Hello,

We make welding cells and sell them through dealers. For the next cell we need our own six-axis hollow-wrist arc welding robot arm, complete with MIG torch, wire feeder and wire spool. We expect to build 400 a year.

The arm must carry 6 kg at the tool flange, with moments of 10, 10 and 5.5 N m about axes 4, 5 and 6. Reach from axis 1 to the wrist centre is 1,456 mm. Axes 1 to 6 must cover ±165°, −70 to +100°, ±80°, ±150°, ±110° and ±360°, at 163, 148, 148, 222, 222 and 398°/s. Repeatability should be within 0.1 mm.

It bolts to our carriage with four M16 screws on a 260 mm square and two 12 mm dowels. Some seams lie 140 mm below that mounting face. The carriage takes 240 kg, full spool included.

The cabinet gives 220 V three-phase servo supplies and 24 V. The welding source gives up to 350 A at 36 V, and that voltage must stay off the arm's structure. Spools are 270 mm across, 103 mm wide, with a 52 mm bore and 15 kg of 1.2 mm wire. The gas hose fitting is 3/8 inch.

The shop is full of spatter, dust and splashes, so we ask for IP54. Nothing serving the torch may hang round the forearm, where it would catch on fixtures. If the torch hits something, the arm must stop.

Dealers look after these arms with ordinary hand tools. They must be able to change a motor and set the axis to zero again without measuring equipment. The arm must still know its position after a month without power, and routine service must not lose it.

We are machinists and welding-equipment builders. At this volume we cannot have metal moulds or press dies made for a single piece, and two fitters with a hoist do the final assembly.

Regards,
Product manager, welding cells

## Design

**What the joints have to carry**

1. *Gravity at full stretch.* I estimate 32 kg for the lower arm, 25 kg for the elbow with feeder, 14.5 kg for the forearm, 6 kg for wrist and torch, and add the full 6 kg payload. At J2 that gives (32 × 0.29 + 25 × 0.59 + 14.5 × 1.05 + 12 × 1.45) × 9.81 ≈ 556 N m. At J3 it is (14.5 × 0.465 + 12 × 0.865) × 9.81 ≈ 168 N m.
2. *Swinging.* The stretched arm's inertia about J1 is about 32 × 0.45² + 25 × 0.75² + 14.5 × 1.2² + 12 × 1.6² = 72 kg m².

**Where the links and motors go**

3. *Links.* The shoulder stands 160 mm out and 440 mm up, the lower arm is 585 mm, and the forearm's axis lies 180 mm above the elbow with 688 mm to the wrist. Reach is 160 + 585 + √(180² + 688²) = 1,456 mm.
4. *J3 motor at the elbow.* A parallel link could keep this 3.8 kg motor at the shoulder. It would save 3.8 × 9.81 × 0.585 = 22 N m of J2's 556, and add a link and more bearings. A balancer is not needed either, as J2 gives 784 N m.
5. *Lower arm on the right, J2 motor on the left.* The arm's hubs are then open from outside. The harness enters one, climbs inside and leaves by the other.
6. *Feeder behind the elbow.* Its mass partly balances the forearm, and the torch cable is only about 0.8 m long. A feeder on the base would add more than 1.2 m of cable.
7. *Wrist motors across the forearm's hump.* Motors behind the elbow would need nested shafts in the bore that the torch cable uses. A J6 motor on the wrist would put a 112 mm body beside the torch and flex its leads over J5. Belts down the two sides leave the middle free.

**Six drives**

8. Continuous need and rating:

| Axis | Motor, ratio | Need | Rated | Motor at full speed |
|---|---|---|---|---|
| J1 | 2 kW, 108:1 | acceleration | 490 N m, 1,225 peak | 2,950 rpm |
| J2 | 2 kW, 121:1 | 556 N m | 784 N m | 2,985 rpm |
| J3 | 1 kW, 121:1 | 168 N m | 325 N m | 2,985 rpm |
| J4 | 400 W, 100:1 | under 25 N m | 76 N m | 3,700 rpm |
| J5 | 150 W, 80:1 | 10 + 7 N m | 22 N m | 2,960 rpm |
| J6 | 150 W, 70.5:1 | 5.5 N m | 13 N m | 4,680 rpm |

   J5's 7 N m is the wrist's own weight, 6 kg at about 120 mm. J4 and J6 run above their motors' rated 3,000 rpm but below the 6,000 limit. The 2 kW motors of J1 and J2 give 7.7 N m, so their rated speed is about 2,500 rpm, and they run above it too. J1 at peak torque reaches full speed in about 0.2 s.
9. *Reducers.* J1 to J3 have cycloidal units whose own bearings carry the links. J4 and J6 need holes through their middles, so they have hollow strain wave units with bores of 54 and 29 mm. J5 has a strain wave unit on one prong and a ball bearing on the other.
10. *J6's path.* A belt turns a shaft on the J5 axis. A mitre pair and a 20 to 47 spur stage then drive the hollow unit. The controller corrects the coupling with J5.

**Turning without winding up cables**

11. *Torch cable.* J4 and J6 together turn ±510°. Over 0.8 m that is about 640° a metre, while torsion cable is good for 360°. An endless rotary power joint at the feeder takes up the twist, with slip rings for the crash signal.
12. *J1.* All lines that cross J1 rise through a steel sleeve of 53 mm bore and are clamped on a mast. The twist of 165° spreads over about 0.5 m, or 330° a metre.
13. *J4 harness.* Three turns at a radius of 56 mm lie round the hollow shaft. They work between 56 × 3/3.42 = 49 mm and 56 × 3/2.58 = 65 mm. The liner and shaft allow 67 and 38.5 mm.

**Keeping the arc off the arm**

14. The wire is live, so the feeder is live too. Three standoff insulators hold it, and a laminate plate with bushes separates the power clamp. At the wrist, a laminate sleeve insulates the torch from the crash sensor, and a laminate ring with a ceramic pin and bushes insulates the sensor from the flange. The neck clamp beyond the sensor is live and within a fitter's reach, so 1 mm of self-fusing silicone tape is wound over it and its screw.

**Structure**

15. Base, turret and lower arm are ductile iron. The whole lower arm costs J2 only 91 N m, and iron is more than twice as stiff as aluminium. At mid-length it is a box of about 126 × 82 mm with 7 mm walls. Its bending moment there is about 340 N m, or roughly 4 MPa, so stiffness rules.
16. Elbow, forearm and wrist are aluminium A356, because their weight loads J2 and J3.
17. At the mounting face the stretched arm tips with about 690 N m, which at rest is at worst, with the arm over a corner of the square, 690/0.368 = 1.9 kN on one M16.

**Making the pieces**

- Large housings and left cover: sand castings with cores, 1.5° draft and 3 mm of machining stock on most faces. This needs patterns, not metal moulds.
- Steel plates, sheet covers, mast, post and brackets: laser cut, some bent.
- Shafts, flanges and torch pieces: turned, except the torch neck, which is bent from copper tube. Gears are hobbed and case hardened.
- Conduit saddles and straps: printed in PA12, because their bores are tilted.
- Gaskets and sleeve plug: laser cut from NBR sheet.
- Bought: motors with brakes and absolute encoders, reducers, belts, mitre gears, bearings, seals, feeder, rotary joint, crash sensor, spool hub and connectors.

**Putting it together**

1. Fit the J1 reducer to the turret, lower it onto the base and bolt it from below. Eleven case screws are used, as a twelfth would meet the pinion.
2. Add sleeve, mast, J1 motor, J2 drive and lower arm.
3. Build the elbow with its J3 drive and bolt it on. Thread and tie the harness while the barrel is open, then pass the J4 drive through the coil.
4. Build forearm and wrist on the bench, bolt them to J4 and join four couplers.
5. Close the covers. Add the feeder with its gas valve already screwed in, then flange, sensor, torch, post and spool. The neck clamp is taped once its screw is tight, and a new neck needs new tape.

*Service.* Motors come off from outside once their covers are open; for J4 the feeder comes off first. The arm is propped before the J2 or J3 motor is taken off, as the brake goes with it. J1 is zeroed with a 6 mm pin, the others with a 4 mm key in paired notches. The battery board carries two cells behind separate diodes, so one can be changed while the other holds the count, which a single cell would lose with the power off.

**Check against the brief**

- Payload and moments: met by the ratings above. The reducers' main bearings are to be checked against their makers' moment limits.
- Reach: met, 1,456 mm.
- Ranges: met by the joints; the buffers on J1 to J3 stand 1 to 2° beyond. J4 to J6 have no buffers and rely on the controller's limits. The cable loops at the ends of travel, above all the torch cable at J5 ±110°, are to be tested.
- Speeds: met on J4 to J6. J1 and J2 need up to 2,985 rpm from the 2 kW motors, and J3 the full rated speed of its 1 kW motor, which is to be confirmed with their maker.
- Seams 140 mm down: met. With J2 at 73°, J3 at −25° and J5 at 14°, the tip's height is 440 + 171 + 120 − 511 − 360 − 19 = −159 mm.
- Mass under 240 kg: met on estimate. The budget is 166 + 26 = 192 kg, and adding up the pieces gives about 212 kg. The first arm must be weighed.
- Repeatability: to be tested.
- IP54: missed as drawn, by the bare feeder and the spool hood's open front, so the covers asked for below must also keep out dust and splashes. The rest is to be tested.
- Carriage, spool, gas fitting and supplies: met, with four M16 holes on a 260 mm square, two 12 mm dowel holes, a 51 mm hub for the spool and a 3/8 inch port. The motors take the cabinet's 220 V and the brakes its 24 V.
- 350 A: the welding socket and rotary joint are rated at 400 A, but handbooks give the 50 mm² torch cable only about 285 A without a break, or 350 A for (285/350)² = 66% of the time. You must tell us the duty; above that the cable must be thicker. The torch's heating is to be tested.
- Shop limits: met, with no metal mould or press die, and with M12 threads in the turret for lifting eyes.
- Nothing round the forearm: met, as torch cable and wrist leads run inside.
- Voltage off the structure: met by the insulators. Standoffs rated at 1.5 kV and at least 0.65 mm of laminate face 36 V.
- Live parts out of a fitter's reach: missed. The feeder, its power clamp, the wire coil and the wire between spool and guide are bare and live, so the source must be off before anyone touches them. As a fitter teaching a seam can brush against them with the source on, all four must get insulating covers, tried for clearance and heat, before release; the model lacks these covers. The feeder's must open for threading the wire, let the motor cool and clear the arm over J3's whole travel. The clamp's must clear the turning spindle and its plug, and the wire's must let it wander across the spool's width. The coil's must close the spool hood's open front and come off for a new spool. The neck clamp has its tape, which is still to be tried for heat at 350 A.
- Crash stop: met by a normally closed sensor in the stop circuit. How far the arm runs on from full speed has still to be worked out against the sensor's give.
- Position after a month: met. 1 mA × 720 h = 0.72 Ah, and one AA lithium cell holds about 2.4 Ah.
- Motor change and zeroing with hand tools: met, except that J4 to J6 need their belts tensioned again. The model has no means to do that without a gauge, so a spring that pulls each motor with a set force must be added.

Trade-offs I accept: the 28 mm conduit bends to about R52 at J3's end of travel, close to the R50 it is made for, so it needs a life test. J1's cables use 330° of their permitted 360° a metre, on an estimated length that must be measured on the first arm. The tool flange has its own hole pattern, not ISO 9409-1, because of the hole through it.

design.py (build123d, millimetres) builds the pieces and their assembly, and ends with product, the parts list, where each made piece names the folder of its shop programs. Its other words: bodies: what moves as one, the first standing still; joins: how the copies of a body hold; joints: a tree, each at 0 in the pose drawn; couples: gears, screws, belts and cables; cables: drawn only; order: each copy with the way it comes from, and how far; show: about six seconds of the product at work; stands: false if it is held, hung or bolted down; mounted: what a wall, door or bench holds; yearly: how many are made in a year; spec: the ratings, loads, sizes and flows of such a product; drives: what moves each axis; tools: tool points with their payload. Part 1 of 6:

FILE: design.py
"""Six-axis hollow-wrist arc welding arm, 6 kg, 1456 mm reach, with torch, wire feeder and spool.

Each link is drawn in its own frame: x forward, y to the robot's left, z up, with the lower arm upright and the forearm level."""
import math
from collections import namedtuple
from functools import cache

from build123d import *


Holes = namedtuple("Holes", "face spots d depth kind")  # kind: clear, flat (a counterbore), reamed, tapped (blind) or threaded (right through)
Seat = namedtuple("Seat", "face steps")  # a stepped bore: (diameter, depth below the face, lead-in chamfer)
Servo = namedtuple("Servo", "square spigot spigot_h pcd screw flange shaft shaft_l collar key end_screw stator brake encoder cap cap_corner power signal")
Cycloid = namedtuple("Cycloid", "od flange body back front carrier face bore pcd count screw out_pcd out_count out_screw ratio")
Wave = namedtuple("Wave", "od flange_from flange_to body back front pcd count screw out_d face out_pcd out_screw bore shaft in_d in_end in_pcd in_screw ratio")
Belt = namedtuple("Belt", "pitch teeth driver driven width")
Gear = namedtuple("Gear", "module teeth start end")
Groove = namedtuple("Groove", "d start end")
Notch = namedtuple("Notch", "face start end depth")  # a zero mark: the run of its cutter's centre
Socket = namedtuple("Socket", "spot screws window")


def side(y):
    """The side view at y: its sketch coordinates are x and z."""
    return Plane.XZ.offset(-y)


def plan(z):
    return Plane.XY.offset(z)


def across(x):
    """The end view at x: its sketch coordinates are y and z."""
    return Plane.YZ.offset(x)


def facing(way, x=0, y=0, z=0):
    """A plane at that point whose normal is "+X", "-Y" and so on."""
    normal = [(1 if way[0] == "+" else -1) * (way[1] == axis) for axis in "XYZ"]
    return Plane((x, y, z), x_dir=(0, 1, 0) if way[1] == "X" else (1, 0, 0), z_dir=normal)


def polar(r, angle):
    return r * math.cos(math.radians(angle)), r * math.sin(math.radians(angle))


def ring(pcd, count, start=0):
    return [polar(pcd / 2, start + 360 * k / count) for k in range(count)]


def grid(width, height):
    return [(u * width / 2, v * height / 2) for u in (-1, 1) for v in (-1, 1)]


def oblong(x0, x1, y0, y1, r):
    """The corner arcs (centre x, centre y, radius) of a rounded rectangle."""
    return [(x0 + r, y0 + r, r), (x1 - r, y0 + r, r), (x1 - r, y1 - r, r), (x0 + r, y1 - r, r)]


def centred(width, height, r):
    return oblong(-width / 2, width / 2, -height / 2, height / 2, r)


def rounded(corners, radius=None):
    """The arcs of an anticlockwise polygon with corners (x, y, radius), or (x, y) and one radius for all."""
    arcs = []
    for before, here, after in zip(corners[-1:] + corners[:-1], corners, corners[1:] + corners[:1]):
        r, point = radius or here[2], Vector(here[:2])
        a, b = (Vector(before[:2]) - point).normalized(), (Vector(after[:2]) - point).normalized()
        centre = point + (a + b) * (r / abs(a.cross(b).Z))
        arcs.append((centre.X, centre.Y, math.copysign(r, b.cross(a).Z)))
    return arcs


def stepped(outside, inside=(), start=0, edge=0.5):
    """The half section (diameter, z) of a round piece from steps (diameter, up to z), with its outer corners chamfered."""
    def run(steps):
        return [point for (d, z), (_, last) in zip(steps, [(0, start), *steps]) for point in ((d, last), (d, z))]

    corners, section = [Vector(d / 2, z) for d, z in run(outside) + run(inside or [(0, outside[-1][1])])[::-1]], []
    for before, here, after in zip(corners[-1:] + corners[:-1], corners, corners[1:] + corners[:1]):
        a, b = before - here, after - here
        c = min(edge, 0.4 * a.length, 0.4 * b.length)
        section += [here + a.normalized() * c, here + b.normalized() * c] if c and here.X and b.cross(a).Z > 0 else [here]
    return [(round(2 * p.X, 3), round(p.Y, 3)) for p in section]


def lean(length):
    return abs(length) * math.tan(math.radians(DRAFT))


def wall(view, point, out, parting, level):
    """The plane, at that level, of a drafted wall that runs through the point at the parting and looks out at that angle."""
    plane = view(level)
    normal, pull = plane.from_local_coords((*polar(1, out), 0)) - plane.origin, (plane.origin - view(parting).origin).normalized()
    return Plane(plane.from_local_coords((*point, 0)) - normal * lean(level - parting), normal.cross(pull), normal + pull * lean(1))


def swung(points, angle, x=0, y=0):
    """The points turned anticlockwise about the origin, which then moves to x, y."""
    return [tuple(Vector(point).rotate(Axis.Z, angle) + Vector(x, y))[:2] for point in points]


def output_pin(unit, hand=1):
    """The dowel that clocks a cycloidal reducer's carrier, half way between two screws."""
    return [polar(unit.out_pcd / 2, hand * 180 / unit.out_count)]


def radial(spot):
    """The turn that lays x along the radius through that spot."""
    return Rot(0, 0, math.degrees(math.atan2(spot[1], spot[0])))


def pitch_radius(belt, teeth):
    return teeth * belt.pitch / (2 * math.pi)


def centres(belt):
    """The distance between the two pulleys of a tight belt."""
    free = belt.pitch * (belt.teeth - (belt.driver + belt.driven) / 2)
    return (free + math.sqrt(free**2 - 8 * pitch_radius(belt, belt.driver - belt.driven) ** 2)) / 4


# ---------------------------------------------------------------- axes
SHOULDER_X, SHOULDER_Z, LOWER_ARM, ELBOW_RISE, FOREARM = 160, 440, 585, 180, 688
POSE = {"J1": -4, "J2": 73, "J3": -25, "J4": 0, "J5": 14, "J6": 0}
LIMITS = {"J1": (-165, 165), "J2": (-70, 100), "J3": (-80, 80), "J4": (-150, 150), "J5": (-110, 110), "J6": (-360, 360)}
STOPS = {"J1": (-166, 166), "J2": (-72, 102), "J3": (-82, 82)}  # beyond the controller's limits a buffer meets its stop face squarely
MOUNTING_Z = 162  # the carriage's deck, to which the base is bolted, stands this far above the work

# ---------------------------------------------------------------- shop practice
DRAFT, STOCK, LEAD_IN = 1.5, 3, 0.5
BACKLASH = 0.05  # taken off each gear's teeth
PLAY, PILOT_PLAY, TIGHT = 0.04, 0.08, 0.01  # turned spigots, the reducers' large pilots, bearing seats
PITCH = {3: 0.5, 4: 0.7, 5: 0.8, 6: 1, 8: 1.25, 10: 1.5, 12: 1.75, 16: 2}
CLEAR = {3: 3.4, 4: 4.5, 5: 5.5, 6: 6.6, 8: 9, 10: 11, 12: 13}
CAP_HEAD = {3: (5.5, 2.5), 4: (7, 3), 5: (8.5, 4), 6: (10, 5), 8: (13, 6), 10: (16, 8), 16: (24, 14)}  # ISO 4762: head, key
BUTTON_HEAD = {3: (5.7, 1.65, 2), 4: (7.6, 2.2, 2.5), 5: (9.5, 2.75, 3), 8: (14, 4.4, 5)}  # ISO 7380: head, height, key
GASKET, GASKET_GAP = 1, 0.8
SEAL_CORD, SEAL_GAP, SEAL_Z, CARRIER_SEAL_D = 2, 1.5, -4.3, 78  # O-rings: cord, depth of a face recess, place of the reducers' grooves, recess under their carriers
SHEET_CORNER = 8
NOTCH_W, NOTCH_DEPTH = 4, 2  # an axis is at zero when a 4 mm key enters both its notches; J1 takes a 6 mm pin
CARRIER_PIN, PIN_LENGTH, PIN_DEPTH = 6, 12, 6.5  # a pin clocks each link on its reducer
DIAMOND_SHANK, DIAMOND_PLAY, DIAMOND_LAND, DIAMOND_ANGLE = 5.5, 0.03, 1.2, 30  # beside the large pilots of J1 to J4 it is a diamond pin

# ---------------------------------------------------------------- bought drives
SERVO_130 = Servo(130, 110, 5, 145, 8, 12, 22, 55, 10, 6, 8, 100, 32, 33, 94, 47, 23, 17)
SERVO_80 = Servo(80, 70, 3, 90, 6, 8, 19, 35, 5, 6, 6, 95, 32, 28, 74, 12, 17, 12)
SERVO_60 = Servo(60, 50, 3, 70, 5, 7, 14, 30, 5, 5, 4, 85, 36, 28, 56, 8, 17, 12)
SERVO_40 = Servo(40, 30, 2.5, 46, 4, 6, 8, 25, 4, 3, 3, 60, 29, 23, 29, 14.5, 12, 8)
J1_UNIT = Cycloid(222, 22, 182, 22, 36, 160, 44, 72, 204, 12, 8, 124, 9, 10, 32.54)
J2_UNIT = Cycloid(189, 20, 160, 22, 44, 140, 52, 37, 175, 16, 8, 116, 12, 10, 121)
J3_UNIT = Cycloid(159, 18, 136, 18, 38, 116, 48, 33, 148, 16, 6, 92, 9, 8, 121)
J4_UNIT = Wave(142, -22, 0, 115, -37, 15, 132, 12, 5, 100, 18, 76, 6, 54, 62, 76, -47, 65, 4, 50)
J6_UNIT = Wave(110, -12, 9, 90, -27.5, 17.5, 102, 12, 4, 76, 21, 57, 4, 29, 35, 41, -33.5, 35.5, 3, 30)
WAVE_PIN, REGISTER = {J4_UNIT: (5, polar(44, 15)), J6_UNIT: (4, polar(J6_UNIT.out_pcd / 2, 30))}, 2.5  # the outputs' dowels, and the depth of the registers on their rims
J5_OD, J5_FLANGE, J5_PCD, J5_SPLINE, J5_LENGTH, J5_SPLINE_PCD, J5_RATIO = 80, 17, 74, 64, 31, 54, 80
J2_GEAR_REACH, J3_GEAR_REACH = 90, 78
J4_BELT, J5_BELT, J6_BELT = Belt(5, 93, 30, 60, 9), Belt(3, 210, 30, 30, 6), Belt(3, 264, 30, 30, 9)
BELT_MARGIN, BELT_TRAVEL, PULLEY_HUB, PULLEY_LENGTH, PULLEY_BORE_DEPTH, PULLEY_WEB = 2, 4, 7, 20, 14, 2.5
SLIM_OVERHANG, SLIM_PULLEY_END, SLIM_PULLEY_SCREW = 1, PULLEY_HUB + J5_BELT.width + 2 * BELT_MARGIN, facing("-X", z=PULLEY_HUB + BELT_MARGIN + J5_BELT.width / 2)
BEARING_698, BEARING_608, BEARING_J5, BEARING_J1 = (8, 19, 6), (8, 22, 7), (30, 42, 7), (80, 100, 10)
SPRING_698, SPRING_608, SPRING_J5 = (18.6, 15.3, 0.25, 1), (21.6, 17.8, 0.3, 1.2), (41.6, 35, 0.5, 2)  # wave washers: outside, inside, thickness, fitted height; free they are half as high again
J1_SEAL, J6_SEAL, CROSS_SEAL = (60, 80, 8), (28, 37, 4), (8, 20, 5)
PAD_D, PAD_LENGTH, PAD_STUD, PAD_STUD_L = 30, 16, 6, 8  # polyurethane buffer: it is pressed flat on a cast face, and its stud only keeps it there

# ---------------------------------------------------------------- base
BASE_D, BASE_H, BASE_WALL = 316, 132, 7
BOLT_SQUARE, FOOT_R, FOOT_H, FOOT_SEAT = 260, 37, 22, 20
FOOT_REACH = BOLT_SQUARE / math.sqrt(2)
BOX_REAR, BOX_HALF, BOX_H, BOX_RIM = -280, 110, 118, 13  # connector box
TURRET_Z = 134
DECK_Z, DECK_TOP, CARRIER_Z = 70, 87, TURRET_Z - J1_UNIT.face  # the floor that carries the reducer
HATCH_D, HATCH_SEAT_D, HATCH_DEPTH, BOTTOM_PLATE = 256, 284, 6, 2
BASE_CLIPS = [(-75, 50), (-36, -20), (-78, -57)]  # on the bottom plate, for the J1 and J2 leads, the harness and the welding cable
SLEEVE_D, SLEEVE_BORE, SLEEVE_FLANGE, SLEEVE_TOP = J1_SEAL[0], 53, 6, 216
SLEEVE = stepped([(88, 0), (SLEEVE_D - PLAY, SLEEVE_TOP - DECK_Z)], [(SLEEVE_BORE, SLEEVE_TOP - DECK_Z)], -SLEEVE_FLANGE, 1)
PLUG_T, PLUG_D, HARNESS_D, WELD_CABLE_D, BUNDLE_D = 8, 56.6, 28, 16, 22  # the rubber plug that closes the sleeve round the cables
PLUG_GROOVE = Groove(PLUG_D + 0.4, SLEEVE_TOP - DECK_Z - PLUG_T - 3, SLEEVE_TOP - DECK_Z - 2.5)  # it lies greased between two shoulders and turns with the cables
PLUG_HOLES = {"harness": (HARNESS_D, (11, 0)), "weld": (WELD_CABLE_D, (-10, 13.5)), "gas": (6, (2.5, 21.5)), "J1 power": (10, (-13, -15)), "J1 encoder": (7, (-20.5, -3)),
              "J2 power": (10, (-1, -19.5)), "J2 encoder": (7, (-10, -3.5))}
J1_LUG_HALF, J1_STOP_R, J1_STOP_Z, J1_STOP_TOP, PLINTH_Z = 15, 187, 148, 165, 130
J1_STOP_FACE = swung([(J1_STOP_R + way * (PAD_D / 2 + 2), J1_LUG_HALF + PAD_LENGTH) for way in (-1, 0, 1)], STOPS["J1"][1])
J1_STOP = rounded(J1_STOP_FACE[::2] + [(x, -y) for x, y in J1_STOP_FACE[::-2]], 2)
J1_PADS = [wall(plan, (J1_STOP_FACE[1][0], hand * J1_STOP_FACE[1][1]), hand * (STOPS["J1"][1] - 90), BOX_H, J1_STOP_Z) for hand in (1, -1)]
J1_ZERO, ZERO_RIB_HALF = (164, 0), 10
TOOLING_FEET = [swung([(147.8, -9), (153.8, -9), (153.8, 9), (147.8, 9)], angle) for angle in (60, -60)]  # with the stop lug they carry the upturned casting; they are milled off
DRAIN_ANGLE, DRAIN_Z, SUMP_D, SUMP_Z = -100, 80, 67, 78  # old grease leaves below the J1 reducer
DRAIN_FACE = Plane((*polar(BASE_D / 2 - 2, DRAIN_ANGLE), DRAIN_Z), z_dir=polar(1, DRAIN_ANGLE))
DRAIN_RIB_HALF = 13
DRAIN_RIB = rounded(swung([(70, -DRAIN_RIB_HALF), (153, -DRAIN_RIB_HALF), (153, DRAIN_RIB_HALF), (70, DRAIN_RIB_HALF)], DRAIN_ANGLE), 2)
PANEL = facing("-X", BOX_REAR, 0, BOX_H / 2)  # its y axis points down
PANEL_SIZE, PANEL_T = (216, 116), 5  # connector plate and all on it
PANEL_SPOTS = [*grid(203, 88), *grid(44, 105)]
SIGNAL_SOCKET, POWER_SOCKET = Socket((12, 0), (32, 83), (35, 65)), Socket((-54, 0), (32, 103), (35, 82))  # Han 10B and 16B bulkhead housings, each with one side lever
WELD_SPOT, WELD_HOLE, GAS_SPOT, GAS_HOLE, EARTH_SPOT = (76, 10), 24, (76, -28), 16, (48, 30)
EARTH_LUG_T, EARTH_LUG_REACH, LOCK_WASHER_T, WASHER_T = 1, 11, 0.6, 1
LID_FACE = Plane((-243, -42, BOX_H + 2), (0, 1, 0), (0, 0, 1))  # the cells are changed under this lid, one at a time, with the robot plugged in
LID_SIZE, LID_T, LID_WINDOW, LID_WINDOW_R, LID_WINDOW_DEPTH, LID_SPOTS = (112, 62), 5, (88, 44), 4, 16, grid(100, 44)
BOARD_SIZE, BOARD_SCREWS, BOARD_PLUG, STANDOFF = (84, 42, 1.6), (76, 34), (38, 0), 10
CELL_SPOTS, CELL_PEGS = [(-5, 9), (-5, -9)], [(23.25, -6), (-23.25, 6)]  # AA cell holders
CELL_D, CELL_L, CELL_Z, CELL_PEG, HOLDER_SIZE = 14.5, 50.5, 8.25, 2.6, (58, 16.5, 12)
DIODE_SPOTS, DIODE_LEGS, DIODE_LEG = [(29, 10), (29, -10)], [(0, 5), (0, -5)], 0.8  # one diode for each cell
BASE_SEATS = {
    "hatch": Seat(facing("-Z"), [(HATCH_SEAT_D, HATCH_DEPTH, 0)]),
    "sleeve": Seat(facing("-Z", z=DECK_Z), [(SLEEVE_D + 2.7 * SEAL_CORD, SEAL_GAP, 0), (SLEEVE_D, 24, LEAD_IN)]),
    "carrier": Seat(plan(CARRIER_Z + 5), [(J1_UNIT.carrier, 5, LEAD_IN), (CARRIER_SEAL_D, 5 + SEAL_GAP, 0), (SUMP_D, CARRIER_Z + 5 - SUMP_Z, 0)]),
    **{f"foot {k + 1}": Seat(facing("+Z", x, y, FOOT_H + 12), [(36, FOOT_H + 12 - FOOT_SEAT, 0)]) for k, (x, y) in enumerate(grid(BOLT_SQUARE, BOLT_SQUARE))},
}
BASE_HOLES = {
    "anchor": Holes(facing("-Z"), grid(BOLT_SQUARE, BOLT_SQUARE), 18, FOOT_H, "clear"),
    "dowel": Holes(facing("-Z"), [(134, 100), (-134, -100)], 12, 10, "reamed"),
    "hatch": Holes(facing("-Z", z=HATCH_DEPTH), ring(270, 6, 30), 5, 9, "threaded"),
    "carrier": Holes(facing("-Z", z=DECK_Z), ring(J1_UNIT.out_pcd, J1_UNIT.out_count), 11, 24, "clear"),
    "sleeve": Holes(facing("-Z", z=DECK_Z), ring(75, 4, 45), 5, 11.5, "tapped"),
    "earth": Holes(facing("-Z", z=DECK_Z), [(-74, 0)], 5, 8, "tapped"),
    "carrier pin": Holes(plan(CARRIER_Z), output_pin(J1_UNIT, -1), CARRIER_PIN, PIN_DEPTH, "reamed"),
    "zero": Holes(plan(BASE_H), [J1_ZERO], 6, 10, "reamed"),
    "lid": Holes(LID_FACE, LID_SPOTS, 4, 9, "threaded"),
    "drain": Holes(DRAIN_FACE, [(0, 0)], 16, 20, "tapped"),
    "drain way": Holes(DRAIN_FACE, [(0, 0)], 13, (BASE_D - SLEEVE_D) / 2, "clear"),
    **{f"stop {k + 1}": Holes(face, [(0, 0)], PAD_STUD, PAD_STUD_L + 1.5, "tapped") for k, face in enumerate(J1_PADS)},
    "panel": Holes(PANEL, PANEL_SPOTS, 5, 10, "tapped"),
}

# ---------------------------------------------------------------- turret
SKIRT = [(336, TURRET_Z - 8), (336, 162, 8), (302, 166, 4), (293, 200, 8), (0, 204)]
RING_R, RING_RIGHT, RING_LEFT = 108, -62, 15
UPRIGHT = [(SHOULDER_X, SHOULDER_Z, RING_R), (50, 180, 10), (134, 180, 10)]
UPRIGHT_HOLLOW = rounded([(56, 214), (138, 214), (205, 322), (58, 322)], 12)
UPRIGHT_WINDOW = rounded([(-24, 222), (2, 284), (-50, 284)], 6)
WEB_BACK = [(50, 5), (52, 78), (53, 124)]
CROSS_WEB = [(y, oblong(x, *rest)) for (x, y), rest in zip(WEB_BACK, ((68, 190, 372, 6), (66, 190, 345, 6), (65, 185, 202, 5)))]
GUSSET = [(5, rounded([(100, 180), (122, 180), (226, 345), (204, 345)], 5)), (62, rounded([(104, 183), (122, 183), (131, 197), (113, 197)], 5))]
BUTTRESS = [(-55, oblong(47, 63, 195, 298, 6)), (-104, oblong(49, 60, 197, 208, 4))]
J1_GEAR, J1_PINION = Gear(2, 80, 160, 176), Gear(2, 24, 25, 45)
J1_MOTOR_ANGLE, J1_MOTOR_Z = 160, 213
J1_MOTOR_X, J1_MOTOR_Y = polar(J1_GEAR.module * (J1_GEAR.teeth + J1_PINION.teeth) / 2, J1_MOTOR_ANGLE)
PINION = stepped([(40, J1_PINION.start), (52, J1_PINION.end)], [(SERVO_130.shaft, J1_PINION.end)])
J1_BEARING_Z, J1_SEAL_Z = 180, 195
J2_SEAT_Y, J2_MOTOR_Y = -42, 5
LUG_Y, LUG_Z, LUG_SPOTS = 152, 188, [(-18, 0), (18, 0)]  # side lugs for the spool post and the cable guard
CROSS_BAR = (-42, 64, 150, 211, 8)
J2_STOP_FACES, J2_STOP_Z, J2_STOP_Y, J2_STOP_END = (-98, 77), 88, -89, -105  # the arm's rear and front stop faces; the lugs are laid out in the arm's frame
J2_LUG_X = [x + way * (PAD_LENGTH - lean(J2_STOP_Y)) for x, way in zip(J2_STOP_FACES, (-1, 1))]
J2_LUGS = [rounded(swung(corners, -angle, SHOULDER_X, SHOULDER_Z), 6) for angle, corners in zip(STOPS["J2"], (
    [(J2_LUG_X[0], 66), (J2_LUG_X[0], 112), (-135, 112), (-168, 62), (-125, 32)], [(J2_LUG_X[1], 112), (J2_LUG_X[1], 66), (118, 30), (148, 58), (114, 112)]))]
J2_PADS = [wall(side, *swung([(x, J2_STOP_Z)], -angle, SHOULDER_X, SHOULDER_Z), 90 + 90 * way - angle, 0, J2_STOP_Y) for x, angle, way in zip(J2_LUG_X, STOPS["J2"], (-1, 1))]
# Three DIN 580 M12 eye bolts lift the folded robot and come out again before it runs
EYE_SPOTS = [(-5, 98), (-15, -98)]  # the left one stands forward, so that its eye turns clear of the J1 motor
EYE_FACES = [*(wall(side, (x, CROSS_BAR[3]), 90, 0, y) for x, y in EYE_SPOTS), wall(side, (SHOULDER_X, SHOULDER_Z + RING_R), 90, 0, -8)]
TURRET_NOTCH = Notch(facing("-Y", SHOULDER_X, RING_RIGHT, SHOULDER_Z), (RING_R + 3, 0), (93, 0), NOTCH_DEPTH + 1)
# The cable mast stands on the cross web's back. It ends J1's twist above the sleeve, and its fence keeps the arches inboard of the lower arm
MAST_SEAT = Pos(WEB_BACK[0]) * Rot(0, 0, -(Vector(WEB_BACK[1]) - Vector(WEB_BACK[0])).get_angle(Vector(0, 1)))
MAST_T, MAST_FOOT, MAST_BAR, MAST_LEFT, MAST_RIGHT, MAST_FENCE, MAST_CLIP_Z = 5, (15, 61, 272), (450, 495), 140, -66, 185, 472
MAST_SPOTS = [(y, z) for y in (26, 50) for z in (285, 325)]
RISING_CLIPS, FALLING_CLIPS = {"harness": 130, "weld": 70, "motors": -11}, {"harness": -141, "weld": -72}
J1_FACE, J2_FACE = facing("-Z", z=TURRET_Z), facing("-Y", SHOULDER_X, J2_SEAT_Y, SHOULDER_Z)
J1_MOTOR_FACE, J2_MOTOR_FACE = facing("+Z", J1_MOTOR_X, J1_MOTOR_Y, J1_MOTOR_Z), facing("+Y", SHOULDER_X, J2_MOTOR_Y, SHOULDER_Z)
TURRET_SEATS = {
    "J1 reducer": Seat(J1_FACE, [(J1_UNIT.body, 23, 1), (172, 45, 0), (BEARING_J1[1] - 2 * TIGHT, 56, LEAD_IN), (92, 59, 0), (J1_SEAL[1], 69, LEAD_IN), (64, 86, 0)]),
    "J1 motor": Seat(J1_MOTOR_FACE, [(SERVO_130.spigot, SERVO_130.spigot_h + SEAL_GAP, LEAD_IN), (58, 68, 0)]),
    "J2 reducer": Seat(J2_FACE.offset(20), [(192, 20, 0), (J2_UNIT.body, 44, 1)]),
    "J2 motor": Seat(J2_MOTOR_FACE.offset(10), [(172, 10, 0), (SERVO_130.spigot, 10 + SERVO_130.spigot_h + SEAL_GAP, LEAD_IN), (50, 42, 0)]),
}
TURRET_HOLES = {
    "J1 case": Holes(J1_FACE, ring(J1_UNIT.pcd, J1_UNIT.count, 15)[:6] + ring(J1_UNIT.pcd, J1_UNIT.count, 15)[7:], 8, 16, "tapped"),  # the twelfth screw would run into the pinion
    "J1 motor": Holes(J1_MOTOR_FACE, ring(SERVO_130.pcd, 4, 45), 8, 15, "tapped"),
    "J1 grease": Holes(plan(209.5), [(10, 70), (10, -70)], 8, 30.5, "threaded"),
    "J2 case": Holes(J2_FACE, ring(J2_UNIT.pcd, J2_UNIT.count, 180 / J2_UNIT.count), 8, 18, "tapped"),
    "J2 motor": Holes(J2_MOTOR_FACE, ring(SERVO_130.pcd, 4, 45), 8, 15, "tapped"),
    "J2 grease": Holes(J2_MOTOR_FACE, ring(148, 2), 8, 23, "threaded"),
    "zero": Holes(J1_FACE, [J1_ZERO], 6, 30, "reamed"),
    **{f"stop {k + 1}": Holes(face, [(0, 0)], PAD_STUD, PAD_STUD_L + 1.5, "tapped") for k, face in enumerate(J2_PADS)},
    **{f"eye {k + 1}": Holes(face, [(0, 0)], 12, 22, "tapped") for k, face in enumerate(EYE_FACES)},
    "post": Holes(facing("+Y", 0, LUG_Y, LUG_Z), LUG_SPOTS, 10, 18, "tapped"),
    "guard": Holes(facing("-Y", 0, -LUG_Y, LUG_Z), LUG_SPOTS, 6, 12, "tapped"),
    "mast": Holes(Plane(MAST_SEAT * facing("-X").location), [(y, -z) for y, z in MAST_SPOTS], 5, 8.5, "tapped"),
}
GUARD_T, GUARD_X, GUARD_Z, GUARD_LIP, GUARD_CORNER = 3, (-70, 80), (172, 296), 50, 25
GUARD_CLIPS = [(68, 252), (68, 215)]
POST_T, POST_W, POST_LEAN, POST_FOOT, POST_H, POST_ARM, POST_BEND = 10, 60, 18, 17, 528, 120, 20  # the bend's radius
POST_SPOOL, POST_GUIDE = 288, 74  # up the post to the spool's axis; out along its arm to the wire guide
POST_SPOTS = [polar(x, -POST_LEAN) for x, _ in LUG_SPOTS] + [(0, POST_SPOOL)]
SPOOL_D, SPOOL_W, SPOOL_BORE, SPOOL_BARREL, COIL_D, SPOOL_SEAT, GUIDE_L = 270, 103, 52, 150, 264, 9, 230
HOOD_D, HOOD_W, HOOD_T, HOOD_BORE, GUIDE_THREAD = 316, 116, 2, 44, 20  # the clear hood round the spool

# ---------------------------------------------------------------- lower arm
ARM_INNER, ARM_PARTING, ARM_WALL, ARM_CHAMFER = -72, -85, 7, 25
ARM_ROWS = [(20, -93, 92, -159), (110, -96, 62, -159), (200, -95, 42, -158), (290, -91, 35, -156), (380, -85, 38, -154), (470, -78, 50, -151), (560, -65, 65, -149)]  # z, rear, front, outer face
SHOULDER_HUB, ELBOW_HUB = (198, 161, 160, 110), (152, 151, 120, 104)  # diameter, outer face, recess diameter, recess floor
J3_SEAT_Y, J3_MOTOR_Y = -40, 0
J2_STOP_BOSS = rounded([(J2_STOP_FACES[0], 68), (J2_STOP_FACES[1], 68), (J2_STOP_FACES[1], 108), (45, 140), (-88, 140), (J2_STOP_FACES[0], 108)], 4)
BLOCK_HALF, BLOCK_R, BLOCK_H, BLOCK_SUNK, BLOCK_GRIP, J3_STOP_R, J3_STOP_Y = 15, (85, 127), 35, 4, 24, 107, -56  # the J3 stop block stands in a socket below the elbow
BLOCK_FACE, BLOCK_SPOTS = facing("+Y", 0, ARM_INNER - BLOCK_SUNK, LOWER_ARM), [(0, J3_STOP_R + way * 10) for way in (-1, 1)]
BLOCK_SOCKET = (-BLOCK_HALF - PLAY, BLOCK_HALF + PLAY, BLOCK_R[0] - 6, BLOCK_R[1] + 6, 6)
ARM_NOTCH = Notch(facing("+Y", y=ARM_INNER), (103, 0), (92, 0), NOTCH_DEPTH)
HUB_EYE = 60  # the middle of each hub stays as cast
ARM_CLIPS, ARM_CLIP_Y = [(-38, 150), (-36, 310), (-26, 470)], -161
# In each hub a saddle and its strap squeeze the conduit, and aim it between two screw heads at the middle of the arm's mouth
SADDLE_L, SADDLE_W, SADDLE_H, SADDLE_TILT, SADDLE_BORE, SADDLE_ARCH, SADDLE_SPOTS, STRAP_T, STRAP_EAR = 62, 12, 30, 20, HARNESS_D - 0.5, (39, 4.5), [(-25, 0), (25, 0)], 4, 8
SADDLE_FACES = {axis: Plane(facing("-Y", y=-hub[3], z=z).location * Rot(0, 0, angle - 90) * Pos(0, r))
                for axis, hub, z, angle, r in (("J2", SHOULDER_HUB, 0, 105, 41), ("J3", ELBOW_HUB, LOWER_ARM, 260, 30))}
SADDLE_EYE = Pos(0, 0, SADDLE_H) * Rot(-90 - SADDLE_TILT, 0, 0)
ARM_SEATS = {
    "J2 carrier": Seat(facing("+Y", y=ARM_INNER), [(J2_UNIT.body + 4, 16, 0), (J2_UNIT.carrier, 22, LEAD_IN), (CARRIER_SEAL_D, 22 + SEAL_GAP, 0)]),
    "J3 carrier": Seat(facing("+Y", y=ARM_INNER, z=LOWER_ARM), [(J3_UNIT.body + 3, 8, 0), (J3_UNIT.carrier, 16, LEAD_IN), (CARRIER_SEAL_D, 16 + SEAL_GAP, 0)]),
    "J2 screw land": Seat(side(-SHOULDER_HUB[3] - STOCK), [(140, STOCK, 0)]),
    "J3 screw land": Seat(facing("-Y", y=-ELBOW_HUB[3] - STOCK, z=LOWER_ARM), [(110, STOCK, 0)]),
    **{f"clip {k + 1}": Seat(facing("-Y", x, ARM_CLIP_Y - STOCK, z), [(26, STOCK, 0)]) for k, (x, z) in enumerate(ARM_CLIPS)},
}
ARM_HOLES = {
    "J2 carrier": Holes(side(-SHOULDER_HUB[3]), ring(J2_UNIT.out_pcd, J2_UNIT.out_count), 11, 16, "clear"),
    "J3 carrier": Holes(facing("-Y", y=-ELBOW_HUB[3], z=LOWER_ARM), ring(J3_UNIT.out_pcd, J3_UNIT.out_count), 9, 16, "clear"),
    "J3 stop": Holes(BLOCK_FACE, BLOCK_SPOTS, 8, 18, "tapped"),
    **{f"{axis} pin": Holes(seat.face.offset(-seat.steps[1][1]), output_pin(unit, -1), CARRIER_PIN, PIN_DEPTH, "reamed")
       for axis, seat, unit in (("J2", ARM_SEATS["J2 carrier"], J2_UNIT), ("J3", ARM_SEATS["J3 carrier"], J3_UNIT))},
    "clip": Holes(side(ARM_CLIP_Y), ARM_CLIPS, 5, 18, "threaded"),
    **{f"{axis} saddle": Holes(face, SADDLE_SPOTS, 5, 8.5, "tapped") for axis, face in SADDLE_FACES.items()},
    "J2 grease": Holes(ARM_SEATS["J2 screw land"].face, [(0, 0)], 8, 16, "threaded"),
    "J3 grease": Holes(ARM_SEATS["J3 screw land"].face, [(0, 0)], 8, 16, "threaded"),
}

# ---------------------------------------------------------------- elbow
BARREL_D, BARREL_REAR, BARREL_FRONT, BARREL_BORE, BELT_BORE = 160, 50, 248, 148, 144
NECK, NECK_RIGHT, NECK_LEFT = [(0, 0, 84), (190, 114, 14), (68, 142, 14), (12, 122, -38)], -37, 38
CASE_FRONT, CASE_FLOOR, CASE_ROWS = 96, 84, [(0, 62), (84, 49), (148, 47), (165, 30)]  # belt case: y, half height
CASE_ROOM = [(0, ELBOW_RISE, 54), (142, ELBOW_RISE - 26, 10), (142, ELBOW_RISE + 26, 10)]
RIB_X, RIB_HALF, RIB_TOP, BAND_Y, BAND_HALF = (85, 145), 35, 88, 83, 44
J4_SEAT_X, J4_WEB, J4_MOTOR_Y = 118, 16, centres(J4_BELT)
JUNCTION, JUNCTION_Y = [(98, 22, 10), (150, 82, 10), (72, 82, 10)], 42  # the bay in which the harness divides
PLUG_WAY = 40  # passes an M17 angle plug beside the leads that are already there
JUNCTION_SPOTS, JUNCTION_RIM, JUNCTION_T, GROMMET_SPOT, GROMMET_HOLE = [(96, 6.5), (164, 88.5), (59, 90.5)], 11, 3, (108, 62), PLUG_WAY
LEAD_D, LEAD_PCD, GROMMET_TURN = {"power": 6, "encoder": 5}, 15.8, 57  # the six leads that leave through the grommet
NUT_PLATE, NUT_PLATE_T = 62, 6
WAY_X, WAY_D, WRIST_HARNESS_D, WRIST_LEAD_D = 154, 22, 12, 4  # the wrist harness's way into the barrel, its sleeve and its four leads
BUSH_Z, BUSH_L = 96.5, 12
# Between two anchors, one on the J4 web and one on the forearm, three turns of the wrist harness take up J4's twist inside a plastic liner
COIL_TURNS, COIL_R, COIL_LINER_T, COIL_LINER_X, COIL_LINER_WRAP, SHAFT_WRAP_T = 3, 56, 1, (137, 242.5), 356, 0.5
ANCHOR_ANGLE, ANCHOR_R, ANCHOR_T, ANCHOR_W, ANCHOR_FOOT, ANCHOR_H, ANCHOR_SPOTS = 150, {"elbow": 56, "forearm": 53}, 2, 28, 16, 30, [(10.5, -7), (10.5, 7)]
ANCHOR_EYE, TIE_W, TIE_T, TIE_SLOT = (ANCHOR_T + WRIST_HARNESS_D / 2, ANCHOR_H - WRIST_HARNESS_D / 2), 3.6, 1, (5, 2)
CONDUIT_X, CONDUIT_Y, CONDUIT_Z, CONDUIT_SQUARE, CONDUIT_SCREWS, GLAND_L = 115, -68, 78, 52, 43, 24
J3_STOP_X, J3_STOP_END = BLOCK_HALF + PAD_LENGTH - lean(J3_STOP_Y), -67  # the elbow's two stop lugs, laid out in the lower arm's frame
J3_LUGS = [rounded(swung(corners, angle), 3) for angle, corners in zip(STOPS["J3"], (
    [(-J3_STOP_X, -126), (-J3_STOP_X, -60), (-50, -50), (-68, -70), (-41, -126)], [(J3_STOP_X, -90), (J3_STOP_X, -124), (70, -124), (70, -90)]))]
ZERO_PAD_HALF, J3_ZERO_R, J4_ZERO_Y = 10, 88, -84
ELBOW_NOTCHES = {"J3": Notch(side(J3_SEAT_Y), (0, -J3_ZERO_R - 3), (0, -82), NOTCH_DEPTH), "J4": Notch(facing("-Y", BARREL_FRONT, J4_ZERO_Y, ELBOW_RISE), (7, 0), (-18, 0), NOTCH_DEPTH)}
J4_SEAL_D, J4_SEAL_W = 154, 5
J3_FACE, J3_MOTOR_FACE = side(J3_SEAT_Y), facing("+Y", y=J3_MOTOR_Y)
REAR_FACE, J4_FACE = facing("-X", BARREL_REAR, 0, ELBOW_RISE), facing("+X", J4_SEAT_X, 0, ELBOW_RISE)
J4_MOTOR_FACE, CONDUIT_FACE = facing("+X", CASE_FRONT, J4_MOTOR_Y, ELBOW_RISE), facing("-Y", CONDUIT_X, CONDUIT_Y, CONDUIT_Z)
BELT_COVER_T, BELT_COVER_SPOTS = 6, [*(polar(76, a) for a in (70, 125, 180, 235, 290)), (128, 42.5), (128, -42.5), (158, 0)]
ELBOW_SEATS = {
    "J3 reducer": Seat(J3_FACE, [(J3_UNIT.body, 20, 1)]),
    "J3 motor": Seat(J3_MOTOR_FACE.offset(NECK_LEFT), [(124, NECK_LEFT, 0), (SERVO_80.spigot, NECK_LEFT + SERVO_80.spigot_h + SEAL_GAP, LEAD_IN), (42, NECK_LEFT + 26, 0)]),
    "J4 reducer": Seat(REAR_FACE.offset(BARREL_REAR - J4_SEAT_X + STOCK), [(BELT_BORE - 1, STOCK, 0), (J4_UNIT.body, STOCK + J4_WEB + 1, LEAD_IN)]),
    "J4 motor": Seat(facing("-X", CASE_FLOOR, J4_MOTOR_Y, ELBOW_RISE), [(SERVO_60.spigot + BELT_TRAVEL, 20, 0)]),  # the motor slides to tension the belt
    "conduit": Seat(CONDUIT_FACE, [(PLUG_WAY, 70, LEAD_IN)]),
    "J4 seal": Seat(facing("+X", BARREL_FRONT, 0, ELBOW_RISE), [(J4_SEAL_D, J4_SEAL_W, LEAD_IN)]),
}
ELBOW_HOLES = {
    "J3 case": Holes(J3_FACE, ring(J3_UNIT.pcd, J3_UNIT.count, 180 / J3_UNIT.count), 6, 14, "tapped"),
    "J3 motor": Holes(J3_MOTOR_FACE, ring(SERVO_80.pcd, 4, 45), 6, 14, "tapped"),
    "J3 grease": Holes(J3_MOTOR_FACE, ring(100, 2, 90), 8, 20, "threaded"),
    "J4 case": Holes(facing("-X", J4_SEAT_X, 0, ELBOW_RISE), ring(J4_UNIT.pcd, J4_UNIT.count, 15), 5, J4_WEB, "threaded"),
    "J4 motor": Holes(J4_MOTOR_FACE, ring(SERVO_60.pcd, 4, 45), SERVO_60.screw + BELT_TRAVEL, CASE_FRONT - CASE_FLOOR, "clear"),
    "belt cover": Holes(REAR_FACE, BELT_COVER_SPOTS, 4, 13, "tapped"),
    "junction": Holes(facing("+Y", y=JUNCTION_Y), [(x, -z) for x, z in JUNCTION_SPOTS], 4, 10, "tapped"),
    "conduit": Holes(CONDUIT_FACE, grid(CONDUIT_SCREWS, CONDUIT_SCREWS), 4, 10, "tapped"),
    "anchor": Holes(J4_FACE.offset(J4_WEB), swung([(ANCHOR_R["elbow"] + u, v) for u, v in ANCHOR_SPOTS], ANCHOR_ANGLE), 4, 9.5, "tapped"),
}
J4_SHAFT_L, J4_BORE, J4_WAIST, J4_FOOT, J4_FOOT_D, J4_NOSE = 117, 50, 64, 10, 108, 14
J4_LINER_D = J4_UNIT.bore - 1.6
J4_SHAFT = stepped([(J4_FOOT_D, J4_FOOT), (J4_WAIST, J4_SHAFT_L - J4_NOSE), (J4_UNIT.out_d - PLAY, J4_SHAFT_L)],
                   [(J4_UNIT.out_d, 0), (J4_LINER_D + 0.8, 5), (J4_BORE, J4_SHAFT_L - 4), (60, J4_SHAFT_L)], -REGISTER)
J4_LINER = stepped([(78, 0), (J4_LINER_D, 96)], [(J4_BORE, 96)], -4)
LINER_SPOTS = ring(66, 3, 60)
BRACKET_T, BRACKET_Y, BRACKET_FOOT, BRACKET_HALF, BRACKET_REAR = 6, 42, 116, 34, -165
BRACKET_X, BRACKET_BEND, CLAMP_END = BARREL_REAR - GASKET_GAP - BELT_COVER_T, 6, 16
BRACKET_SPOTS, FEEDER_SPOTS = [(y, z) for y in (72, 102) for z in (-20, 20)], [(-52, -22), (-150, -22), (-150, 22)]
FEEDER_MOTOR_X, FEEDER_D, ROLL_X, ROLL_D, WIRE_D, WIRE_INLET, FEEDER_FRONT = -122, 140, -100, 40, 1.2, -185, -38
FEEDER_AXIS, BRUSH_SPOTS, BRUSH_D, BRUSH_THREAD, BRUSH_SEAT = facing("-Y", FEEDER_MOTOR_X, -34, -4), [polar(40, angle) for angle in (210, 300)], 14, 10, 58
CLAMP_X, CLAMP_HALF, CLAMP_L, CLAMP_SPOTS, KNOB = FEEDER_FRONT + 15, 20, 30, [(-15, 15), (-15, -15)], facing("+Z", -58, 1, 53)
VALVE, VALVE_H = facing("-Z", CLAMP_X, 0, -CLAMP_HALF), 34
# Two barriers keep the welding voltage off the arm: a laminate plate and bushes under the power clamp, and three insulators under the feeder, which the wire touches
BARRIER_T, BARRIER_SIZE, PILLAR_L, PILLAR_FLATS, PILLAR_THREAD = 3, 45, 50, 19, 12
FRAME_FRONT = FEEDER_FRONT - BARRIER_T
VALVE_PLUG_D, SIGNAL_PLUG_D, SENSOR_LEAD_D = 12, 8, 2  # the gas valve's and the crash circuit's plugs
VALVE_SOCKET, CLAMP_SOCKET, SPINDLE_SOCKET = VALVE.offset(VALVE_H + VALVE_PLUG_D / 2), facing("+Z", CLAMP_X, 0, CLAMP_HALF + SIGNAL_PLUG_D / 2), facing("-Y", 0, -11 - SIGNAL_PLUG_D / 2, 11)
SWIVEL_START, WIRE_SEAL, TORCH_CABLE_D = -36, (6, 4), 20  # a rubber seal hugs the wire behind the gas port, so that the gas goes forward only

# ---------------------------------------------------------------- forearm, measured from the wrist centre
FOREARM_REAR, FOREARM_HALF, FOREARM_LIP, FOREARM_WALL_X = -438, 77, 4, -422
COVER = [(0, 0, 57), *rounded([(0, 57, 1), (-45, 60, 100), (-226, 110, 40), (-370, 110, 40), (-432, 88, 13), (-432, 22, 13), (-232, 19, 150), (-95, -16, 100), (-36, -45, 1)])[1:-1]]
COVER_Y, COVER_H, COVER_WALL, COVER_EDGE, COVER_GRIP, COVER_COUNTERBORE = FOREARM_HALF + GASKET_GAP, 17, 4, 7, 4, 7.5
COVER_SPOTS, COVER_NOSE_SPOTS = [(-420, 34), (-366, 103), (-234, 103), (-275, 26.5), (-70, 59.5), (-85, -13)], [polar(50, 30), polar(50, -30)]
RIGHT_COVER_T = 3
CHEEK = rounded([(-450, -86), (-130, 5), (-450, 90)], 2)
SIDE_POCKET = rounded([(-104, -6, 8), (-104, 64, 8), (-227, 99, 30), (-368, 99, 30), (-423, 80, 6), (-423, 48, 6), (-406, 33, 6), (-231, 31, 150)])
CHANNEL_HALF, CHANNEL_ROOF, WINDOW_X, FORK_HALF, FORK_X, FORK_SLOPE = 44, 46, -200, 57, -80, 15.5
WRIST_MOTOR_Z, PLATE_Y, PLATE_T, PLATE_SIZE, PLATE_SCREWS = 74, 58, 4, (160, 40), (144, 20)
J5_MOTOR_X, J6_MOTOR_X = (-math.sqrt(centres(belt) ** 2 - WRIST_MOTOR_Z**2) for belt in (J5_BELT, J6_BELT))
J5_BELT_ANGLE, J6_BELT_ANGLE = math.degrees(math.atan2(WRIST_MOTOR_Z, J5_MOTOR_X)), math.degrees(math.atan2(-WRIST_MOTOR_Z, J6_MOTOR_X))
BELT_WAY_Y, BELT_WAY_HALF, BELT_WAY_L = 67, 18, 125  # the J5 belt runs sunk under the flat right cover
BELT_WAY = [(0, 0, BELT_WAY_HALF), (*polar(BELT_WAY_L, J5_BELT_ANGLE), BELT_WAY_HALF)]
J6_WAY_DEPTH = 2  # the left prong and its cap are relieved under the J6 belt
J6_WAY = [(0, 0, BELT_WAY_HALF), (*polar(BELT_WAY_L, J6_BELT_ANGLE), BELT_WAY_HALF)]
PLATE_X, PLATE_SEAT_Y = (J5_MOTOR_X + J6_MOTOR_X) / 2, {1: PLATE_Y, -1: SERVO_40.shaft_l + SLIM_OVERHANG - FOREARM_HALF}
PLATE_SEAT = (PLATE_X - 83, PLATE_X + 83, WRIST_MOTOR_Z - 20.5, WRIST_MOTOR_Z + 20.5, 7)
MOTOR_BAY, HARNESS_BAY, HARNESS_Z = oblong(PLATE_X - 65, PLATE_X + 65, 52, 96, 5), oblong(-419, -387, 52, 78, 5), 62
HARNESS_FACE, HARNESS_SLOT, HARNESS_SLOT_DEPTH = facing("-X", FOREARM_REAR, 0, HARNESS_Z), [(-9, 0, 9), (9, 0, 9)], 23  # passes an M12 coupler beside three leads
# The forearm unplugs in its side pockets: each coupler lifts out of a spring clip on a loop of slack
COUPLER_L, COUPLER_RISE, COUPLER_SCREW, COUPLER_SPOTS, POCKET_Y = 36, 8.2, 42, {"power": (-385, 43), "encoder": (-325, 40)}, PLATE_Y + 2.5
CAP_Y, CAP_D, CAP_SPIGOT, CAP_SPOTS, CAP_GRIP = 69, 108, 82, ring(94, 6, 15), 3.5
CAP_TOP = FOREARM_HALF - CAP_Y
CAP_OUTSIDE = [(CAP_SPIGOT - PLAY, 0), (CAP_D - 0.4, CAP_TOP)]
J5_WEB_TOP, J5_WEB = -2.5, 3.5
J5_CAP = stepped(CAP_OUTSIDE, [(J5_SPLINE, J5_WEB_TOP - J5_WEB), (36, J5_WEB_TOP), (66, CAP_TOP)], -8)
J6_CAP = stepped(CAP_OUTSIDE, [(BEARING_J5[1], 2 + SPRING_J5[3]), (38, CAP_TOP)], -6)  # H7: the outer ring floats on its wave washer
CAP_HOLES = {"cap screws": Holes(plan(CAP_TOP), CAP_SPOTS, CLEAR[4], CAP_TOP, "clear"), "cover screws": Holes(plan(CAP_TOP), COVER_NOSE_SPOTS, 4, CAP_TOP, "threaded")}
CAP_SPOTFACES = Holes(plan(CAP_TOP), CAP_SPOTS, 8, CAP_TOP - CAP_GRIP, "flat")
J5_SPLINE_HOLES = Holes(plan(J5_WEB_TOP), ring(J5_SPLINE_PCD, 12), CLEAR[3], J5_WEB, "clear")
FOREARM_SEATS = {
    "J4 shaft": Seat(facing("-X", FOREARM_REAR), [(J4_UNIT.out_d, 3, LEAD_IN), (J4_BORE, 20, 0)]),
    "left cap": Seat(facing("+Y", y=FOREARM_HALF), [(CAP_D, FOREARM_HALF - CAP_Y, 0), (CAP_SPIGOT, 22, LEAD_IN)]),
    "right cap": Seat(facing("-Y", y=-FOREARM_HALF), [(CAP_D, FOREARM_HALF - CAP_Y, 0), (CAP_SPIGOT, 22, LEAD_IN)]),
}
FOREARM_HOLES = {
    "J4 shaft": Holes(facing("-X", FOREARM_REAR + 3), ring(J4_UNIT.out_pcd, 6, 30), 6.6, 16, "clear"),
    "J4 pin": Holes(facing("-X", FOREARM_REAR + 3, *WAVE_PIN[J4_UNIT][1]), [(0, 0)], WAVE_PIN[J4_UNIT][0], PIN_DEPTH, "reamed"),
    "anchor": Holes(facing("-X", FOREARM_REAR), swung([(ANCHOR_R["forearm"] + u, v) for u, v in ANCHOR_SPOTS], -ANCHOR_ANGLE), 4, 9.5, "tapped"),
}
for name, way, hand in (("left", "+Y", 1), ("right", "-Y", -1)):
    FOREARM_HOLES[f"{name} cover"] = Holes(facing(way, y=hand * FOREARM_HALF), [(x, -hand * z) for x, z in COVER_SPOTS], 4, 9, "tapped")
    FOREARM_HOLES[f"{name} cap"] = Holes(facing(way, y=hand * CAP_Y), CAP_SPOTS, 4, CAP_Y - FORK_HALF, "threaded")
    FOREARM_HOLES[f"{name} clamping"] = Holes(facing(way, -210, hand * (PLATE_Y + STOCK), 64), [(0, 0)], 9, PLATE_Y + STOCK, "clear")  # holds it on the mill
    FOREARM_HOLES[f"{name} plate"] = Holes(facing(way, PLATE_X, PLATE_SEAT_Y[hand], WRIST_MOTOR_Z), grid(*PLATE_SCREWS), 4, 9.5, "tapped")
    FOREARM_HOLES[f"{name} clip"] = Holes(facing(way, COUPLER_SCREW, hand * POCKET_Y), [(x, -hand * z) for x, z in COUPLER_SPOTS.values()], 3, 7.5, "tapped")
BACK_FACE_D = 87
FOREARM_NOTCHES = {"J4": Notch(facing("-Y", FOREARM_REAR, -FOREARM_HALF), (-7, 0), (12, 0), NOTCH_DEPTH), "J5": Notch(side(-FOREARM_HALF), (63, 0), (59.5, 0), FOREARM_HALF - FORK_HALF + 1)}

# ---------------------------------------------------------------- wrist
WRIST_HALF, SLOT_HALF, CHEEK_D, WRIST_RING_D, WRIST_RING_X, J6_SEAT_X = 55, 17.5, 94, 112, 62, 100
J5_SEAT_Y, GEAR_ROOM_X = -32, 68
PULLEY_Y = PLATE_Y + SERVO_40.shaft_l - PULLEY_BORE_DEPTH
J5_SHAFT_END = FOREARM_HALF - SLIM_OVERHANG + J5_SEAT_Y
LAY_PINION, J6_GEAR = Gear(1, 20, 71, 82), Gear(1, 47, 0, 8)
LAY_Y = LAY_PINION.module * (LAY_PINION.teeth + J6_GEAR.teeth) / 2

MITRE_TEETH, MITRE_BACK, MITRE_HUB, MITRE_PIN_Z, MITRE_ROOM, SHAFT_D = 18, 20, 13, 13.5, 34, 8
MITRE_PIN = Holes(facing("+X", SHAFT_D / 2 + 0.1, 0, MITRE_PIN_Z), [(0, 0)], 2.5, SHAFT_D, "clear")  # ISO 8752
JOURNAL_D = SHAFT_D + 0.009  # m5, for bearings with C3 clearance: the inner rings are pressed on, and the outer rings slide in H7 seats against a wave washer
LAY_SHAFT = stepped([(JOURNAL_D, GEAR_ROOM_X), (10.5, LAY_PINION.start), (LAY_PINION.module * (LAY_PINION.teeth + 2), LAY_PINION.end)], start=8, edge=0.3)
CROSS_BORE_DEPTH, CROSS_WEB_T = 17, 2  # the J6 pulley has no hub, to leave room for the seal; its web is drawn onto the shaft's end
CROSS_LENGTH = PULLEY_Y - LAY_Y + CROSS_BORE_DEPTH
CROSS_SHAFT = stepped([(JOURNAL_D, MITRE_BACK + BEARING_698[2]), (10.5, PULLEY_Y - LAY_Y - BEARING_698[2]), (JOURNAL_D, CROSS_LENGTH)], start=8, edge=0.3)
CROSS_END = Holes(plan(CROSS_LENGTH), [(0, 0)], 3, 7, "tapped")
KEY_AT, KEY_W, KEY_LENGTH, KEY_DEPTH = 47.5, 2, 8, 1.2
KEY_SLOT = [(0, KEY_AT + end * (KEY_LENGTH - KEY_W) / 2, KEY_W / 2) for end in (-1, 1)]
LAY_SPACER = stepped([(10.5, GEAR_ROOM_X - BEARING_608[2])], [(8.1, GEAR_ROOM_X - BEARING_608[2])], MITRE_BACK + BEARING_608[2], 0.1)
KEEPER_T, KEEPER_BORE, KEEPER_SPOTS = 2, 18, [(-9, 15), (-9, -15)]
TRUNNION_FLANGE, TRUNNION_JOURNAL = 4, Groove(BEARING_J5[0] + TIGHT, 9, 16)  # ground k5
CROSS_SEAL_Z = 15
TRUNNION_END = CROSS_SEAL_Z + CROSS_SEAL[2]
TRUNNION = stepped([(MITRE_ROOM - PLAY, 0), (60, TRUNNION_FLANGE), (33.5, TRUNNION_JOURNAL.start), TRUNNION_JOURNAL[::2], (28, TRUNNION_END)],
                   [(BEARING_698[1], 14), (17, CROSS_SEAL_Z), (CROSS_SEAL[1], TRUNNION_END)], -6)
CIRCLIP_Z = LAY_Y + MITRE_BACK - SPRING_698[3] - WRIST_HALF
CIRCLIP_GROOVE, TRUNNION_GROOVE = Groove(20, CIRCLIP_Z - 1.1, CIRCLIP_Z), Groove(MITRE_ROOM - 1.6 * SEAL_CORD, -4.2, -1.7)  # DIN 472; O-ring
TRUNNION_SPOTS = ring(50, 6, 30)
J6_GEAR_WEB = 6
J6_GEAR_BLANK = stepped([(J6_GEAR.module * (J6_GEAR.teeth + 2), J6_GEAR.end)], [(J6_UNIT.bore, J6_GEAR_WEB), (J6_UNIT.in_d, J6_GEAR.end)], edge=0.3)
J5_FACE, J6_FACE = side(J5_SEAT_Y), facing("+X", J6_SEAT_X)
WRIST_SEATS = {
    "J5 reducer": Seat(side(-WRIST_HALF), [(J5_OD, WRIST_HALF + J5_SEAT_Y, LEAD_IN), (54, 32, 0)]),
    "trunnion": Seat(facing("+Y", y=WRIST_HALF), [(MITRE_ROOM, 33, LEAD_IN)]),
    "J6 reducer": Seat(J6_FACE, [(J6_UNIT.body, J6_SEAT_X - GEAR_ROOM_X, LEAD_IN), (J6_SEAL[1], J6_SEAT_X - GEAR_ROOM_X + J6_SEAL[2], LEAD_IN), (28.5, 40, 0)]),
}
LAY_SEAT = Seat(facing("+X", GEAR_ROOM_X, LAY_Y), [(BEARING_608[1], GEAR_ROOM_X - MITRE_BACK + SPRING_608[3], 0.3), (20, 56, 0)])
WRIST_HOLES = {
    "J5 flange": Holes(J5_FACE, ring(J5_PCD, 12, 15), 3, 6.5, "tapped"),
    "trunnion": Holes(facing("+Y", y=WRIST_HALF), TRUNNION_SPOTS, 3, 7.5, "tapped"),
    "J6 case": Holes(J6_FACE, ring(J6_UNIT.pcd, J6_UNIT.count, 15), 4, 11, "tapped"),
    "lay bearing": Holes(LAY_SEAT.face, KEEPER_SPOTS, 4, 9.5, "tapped"),
    "grease inlet": Holes(facing("-X", -CHEEK_D / 2, 36), [(0, 0)], 8, 10, "tapped"),  # grease goes in at the mitre gears, through the open lay shaft bearings and out below the spur gears
    "grease way": Holes(facing("-X", -CHEEK_D / 2, 36), [(0, 0)], 4, (CHEEK_D - MITRE_ROOM) / 2, "clear"),
    "grease outlet": Holes(facing("-Z", 76, 0, -WRIST_RING_D / 2), [(0, 0)], 8, (WRIST_RING_D - J6_UNIT.body) / 2, "threaded"),
}
WRIST_NOTCH = Notch(side(-WRIST_RING_D / 2), (J6_SEAT_X + 3, 0), (WRIST_RING_X - 2, 0), NOTCH_DEPTH)  # its rear end serves J5, its front end J6

# ---------------------------------------------------------------- flange and torch, measured from the wrist centre
FLANGE_X, FLANGE_T, FLANGE_GRIP, INSULATOR_T = J6_SEAT_X - J6_UNIT.flange_from + J6_UNIT.face, 10, 5, 7
TOOL_SPOTS, TOOL_PIN = ring(70, 6, 30), polar(36, 12)
TOOL_PILOT, SENSOR_PILOT, TOOL_PIN_L = 44, 32, 18
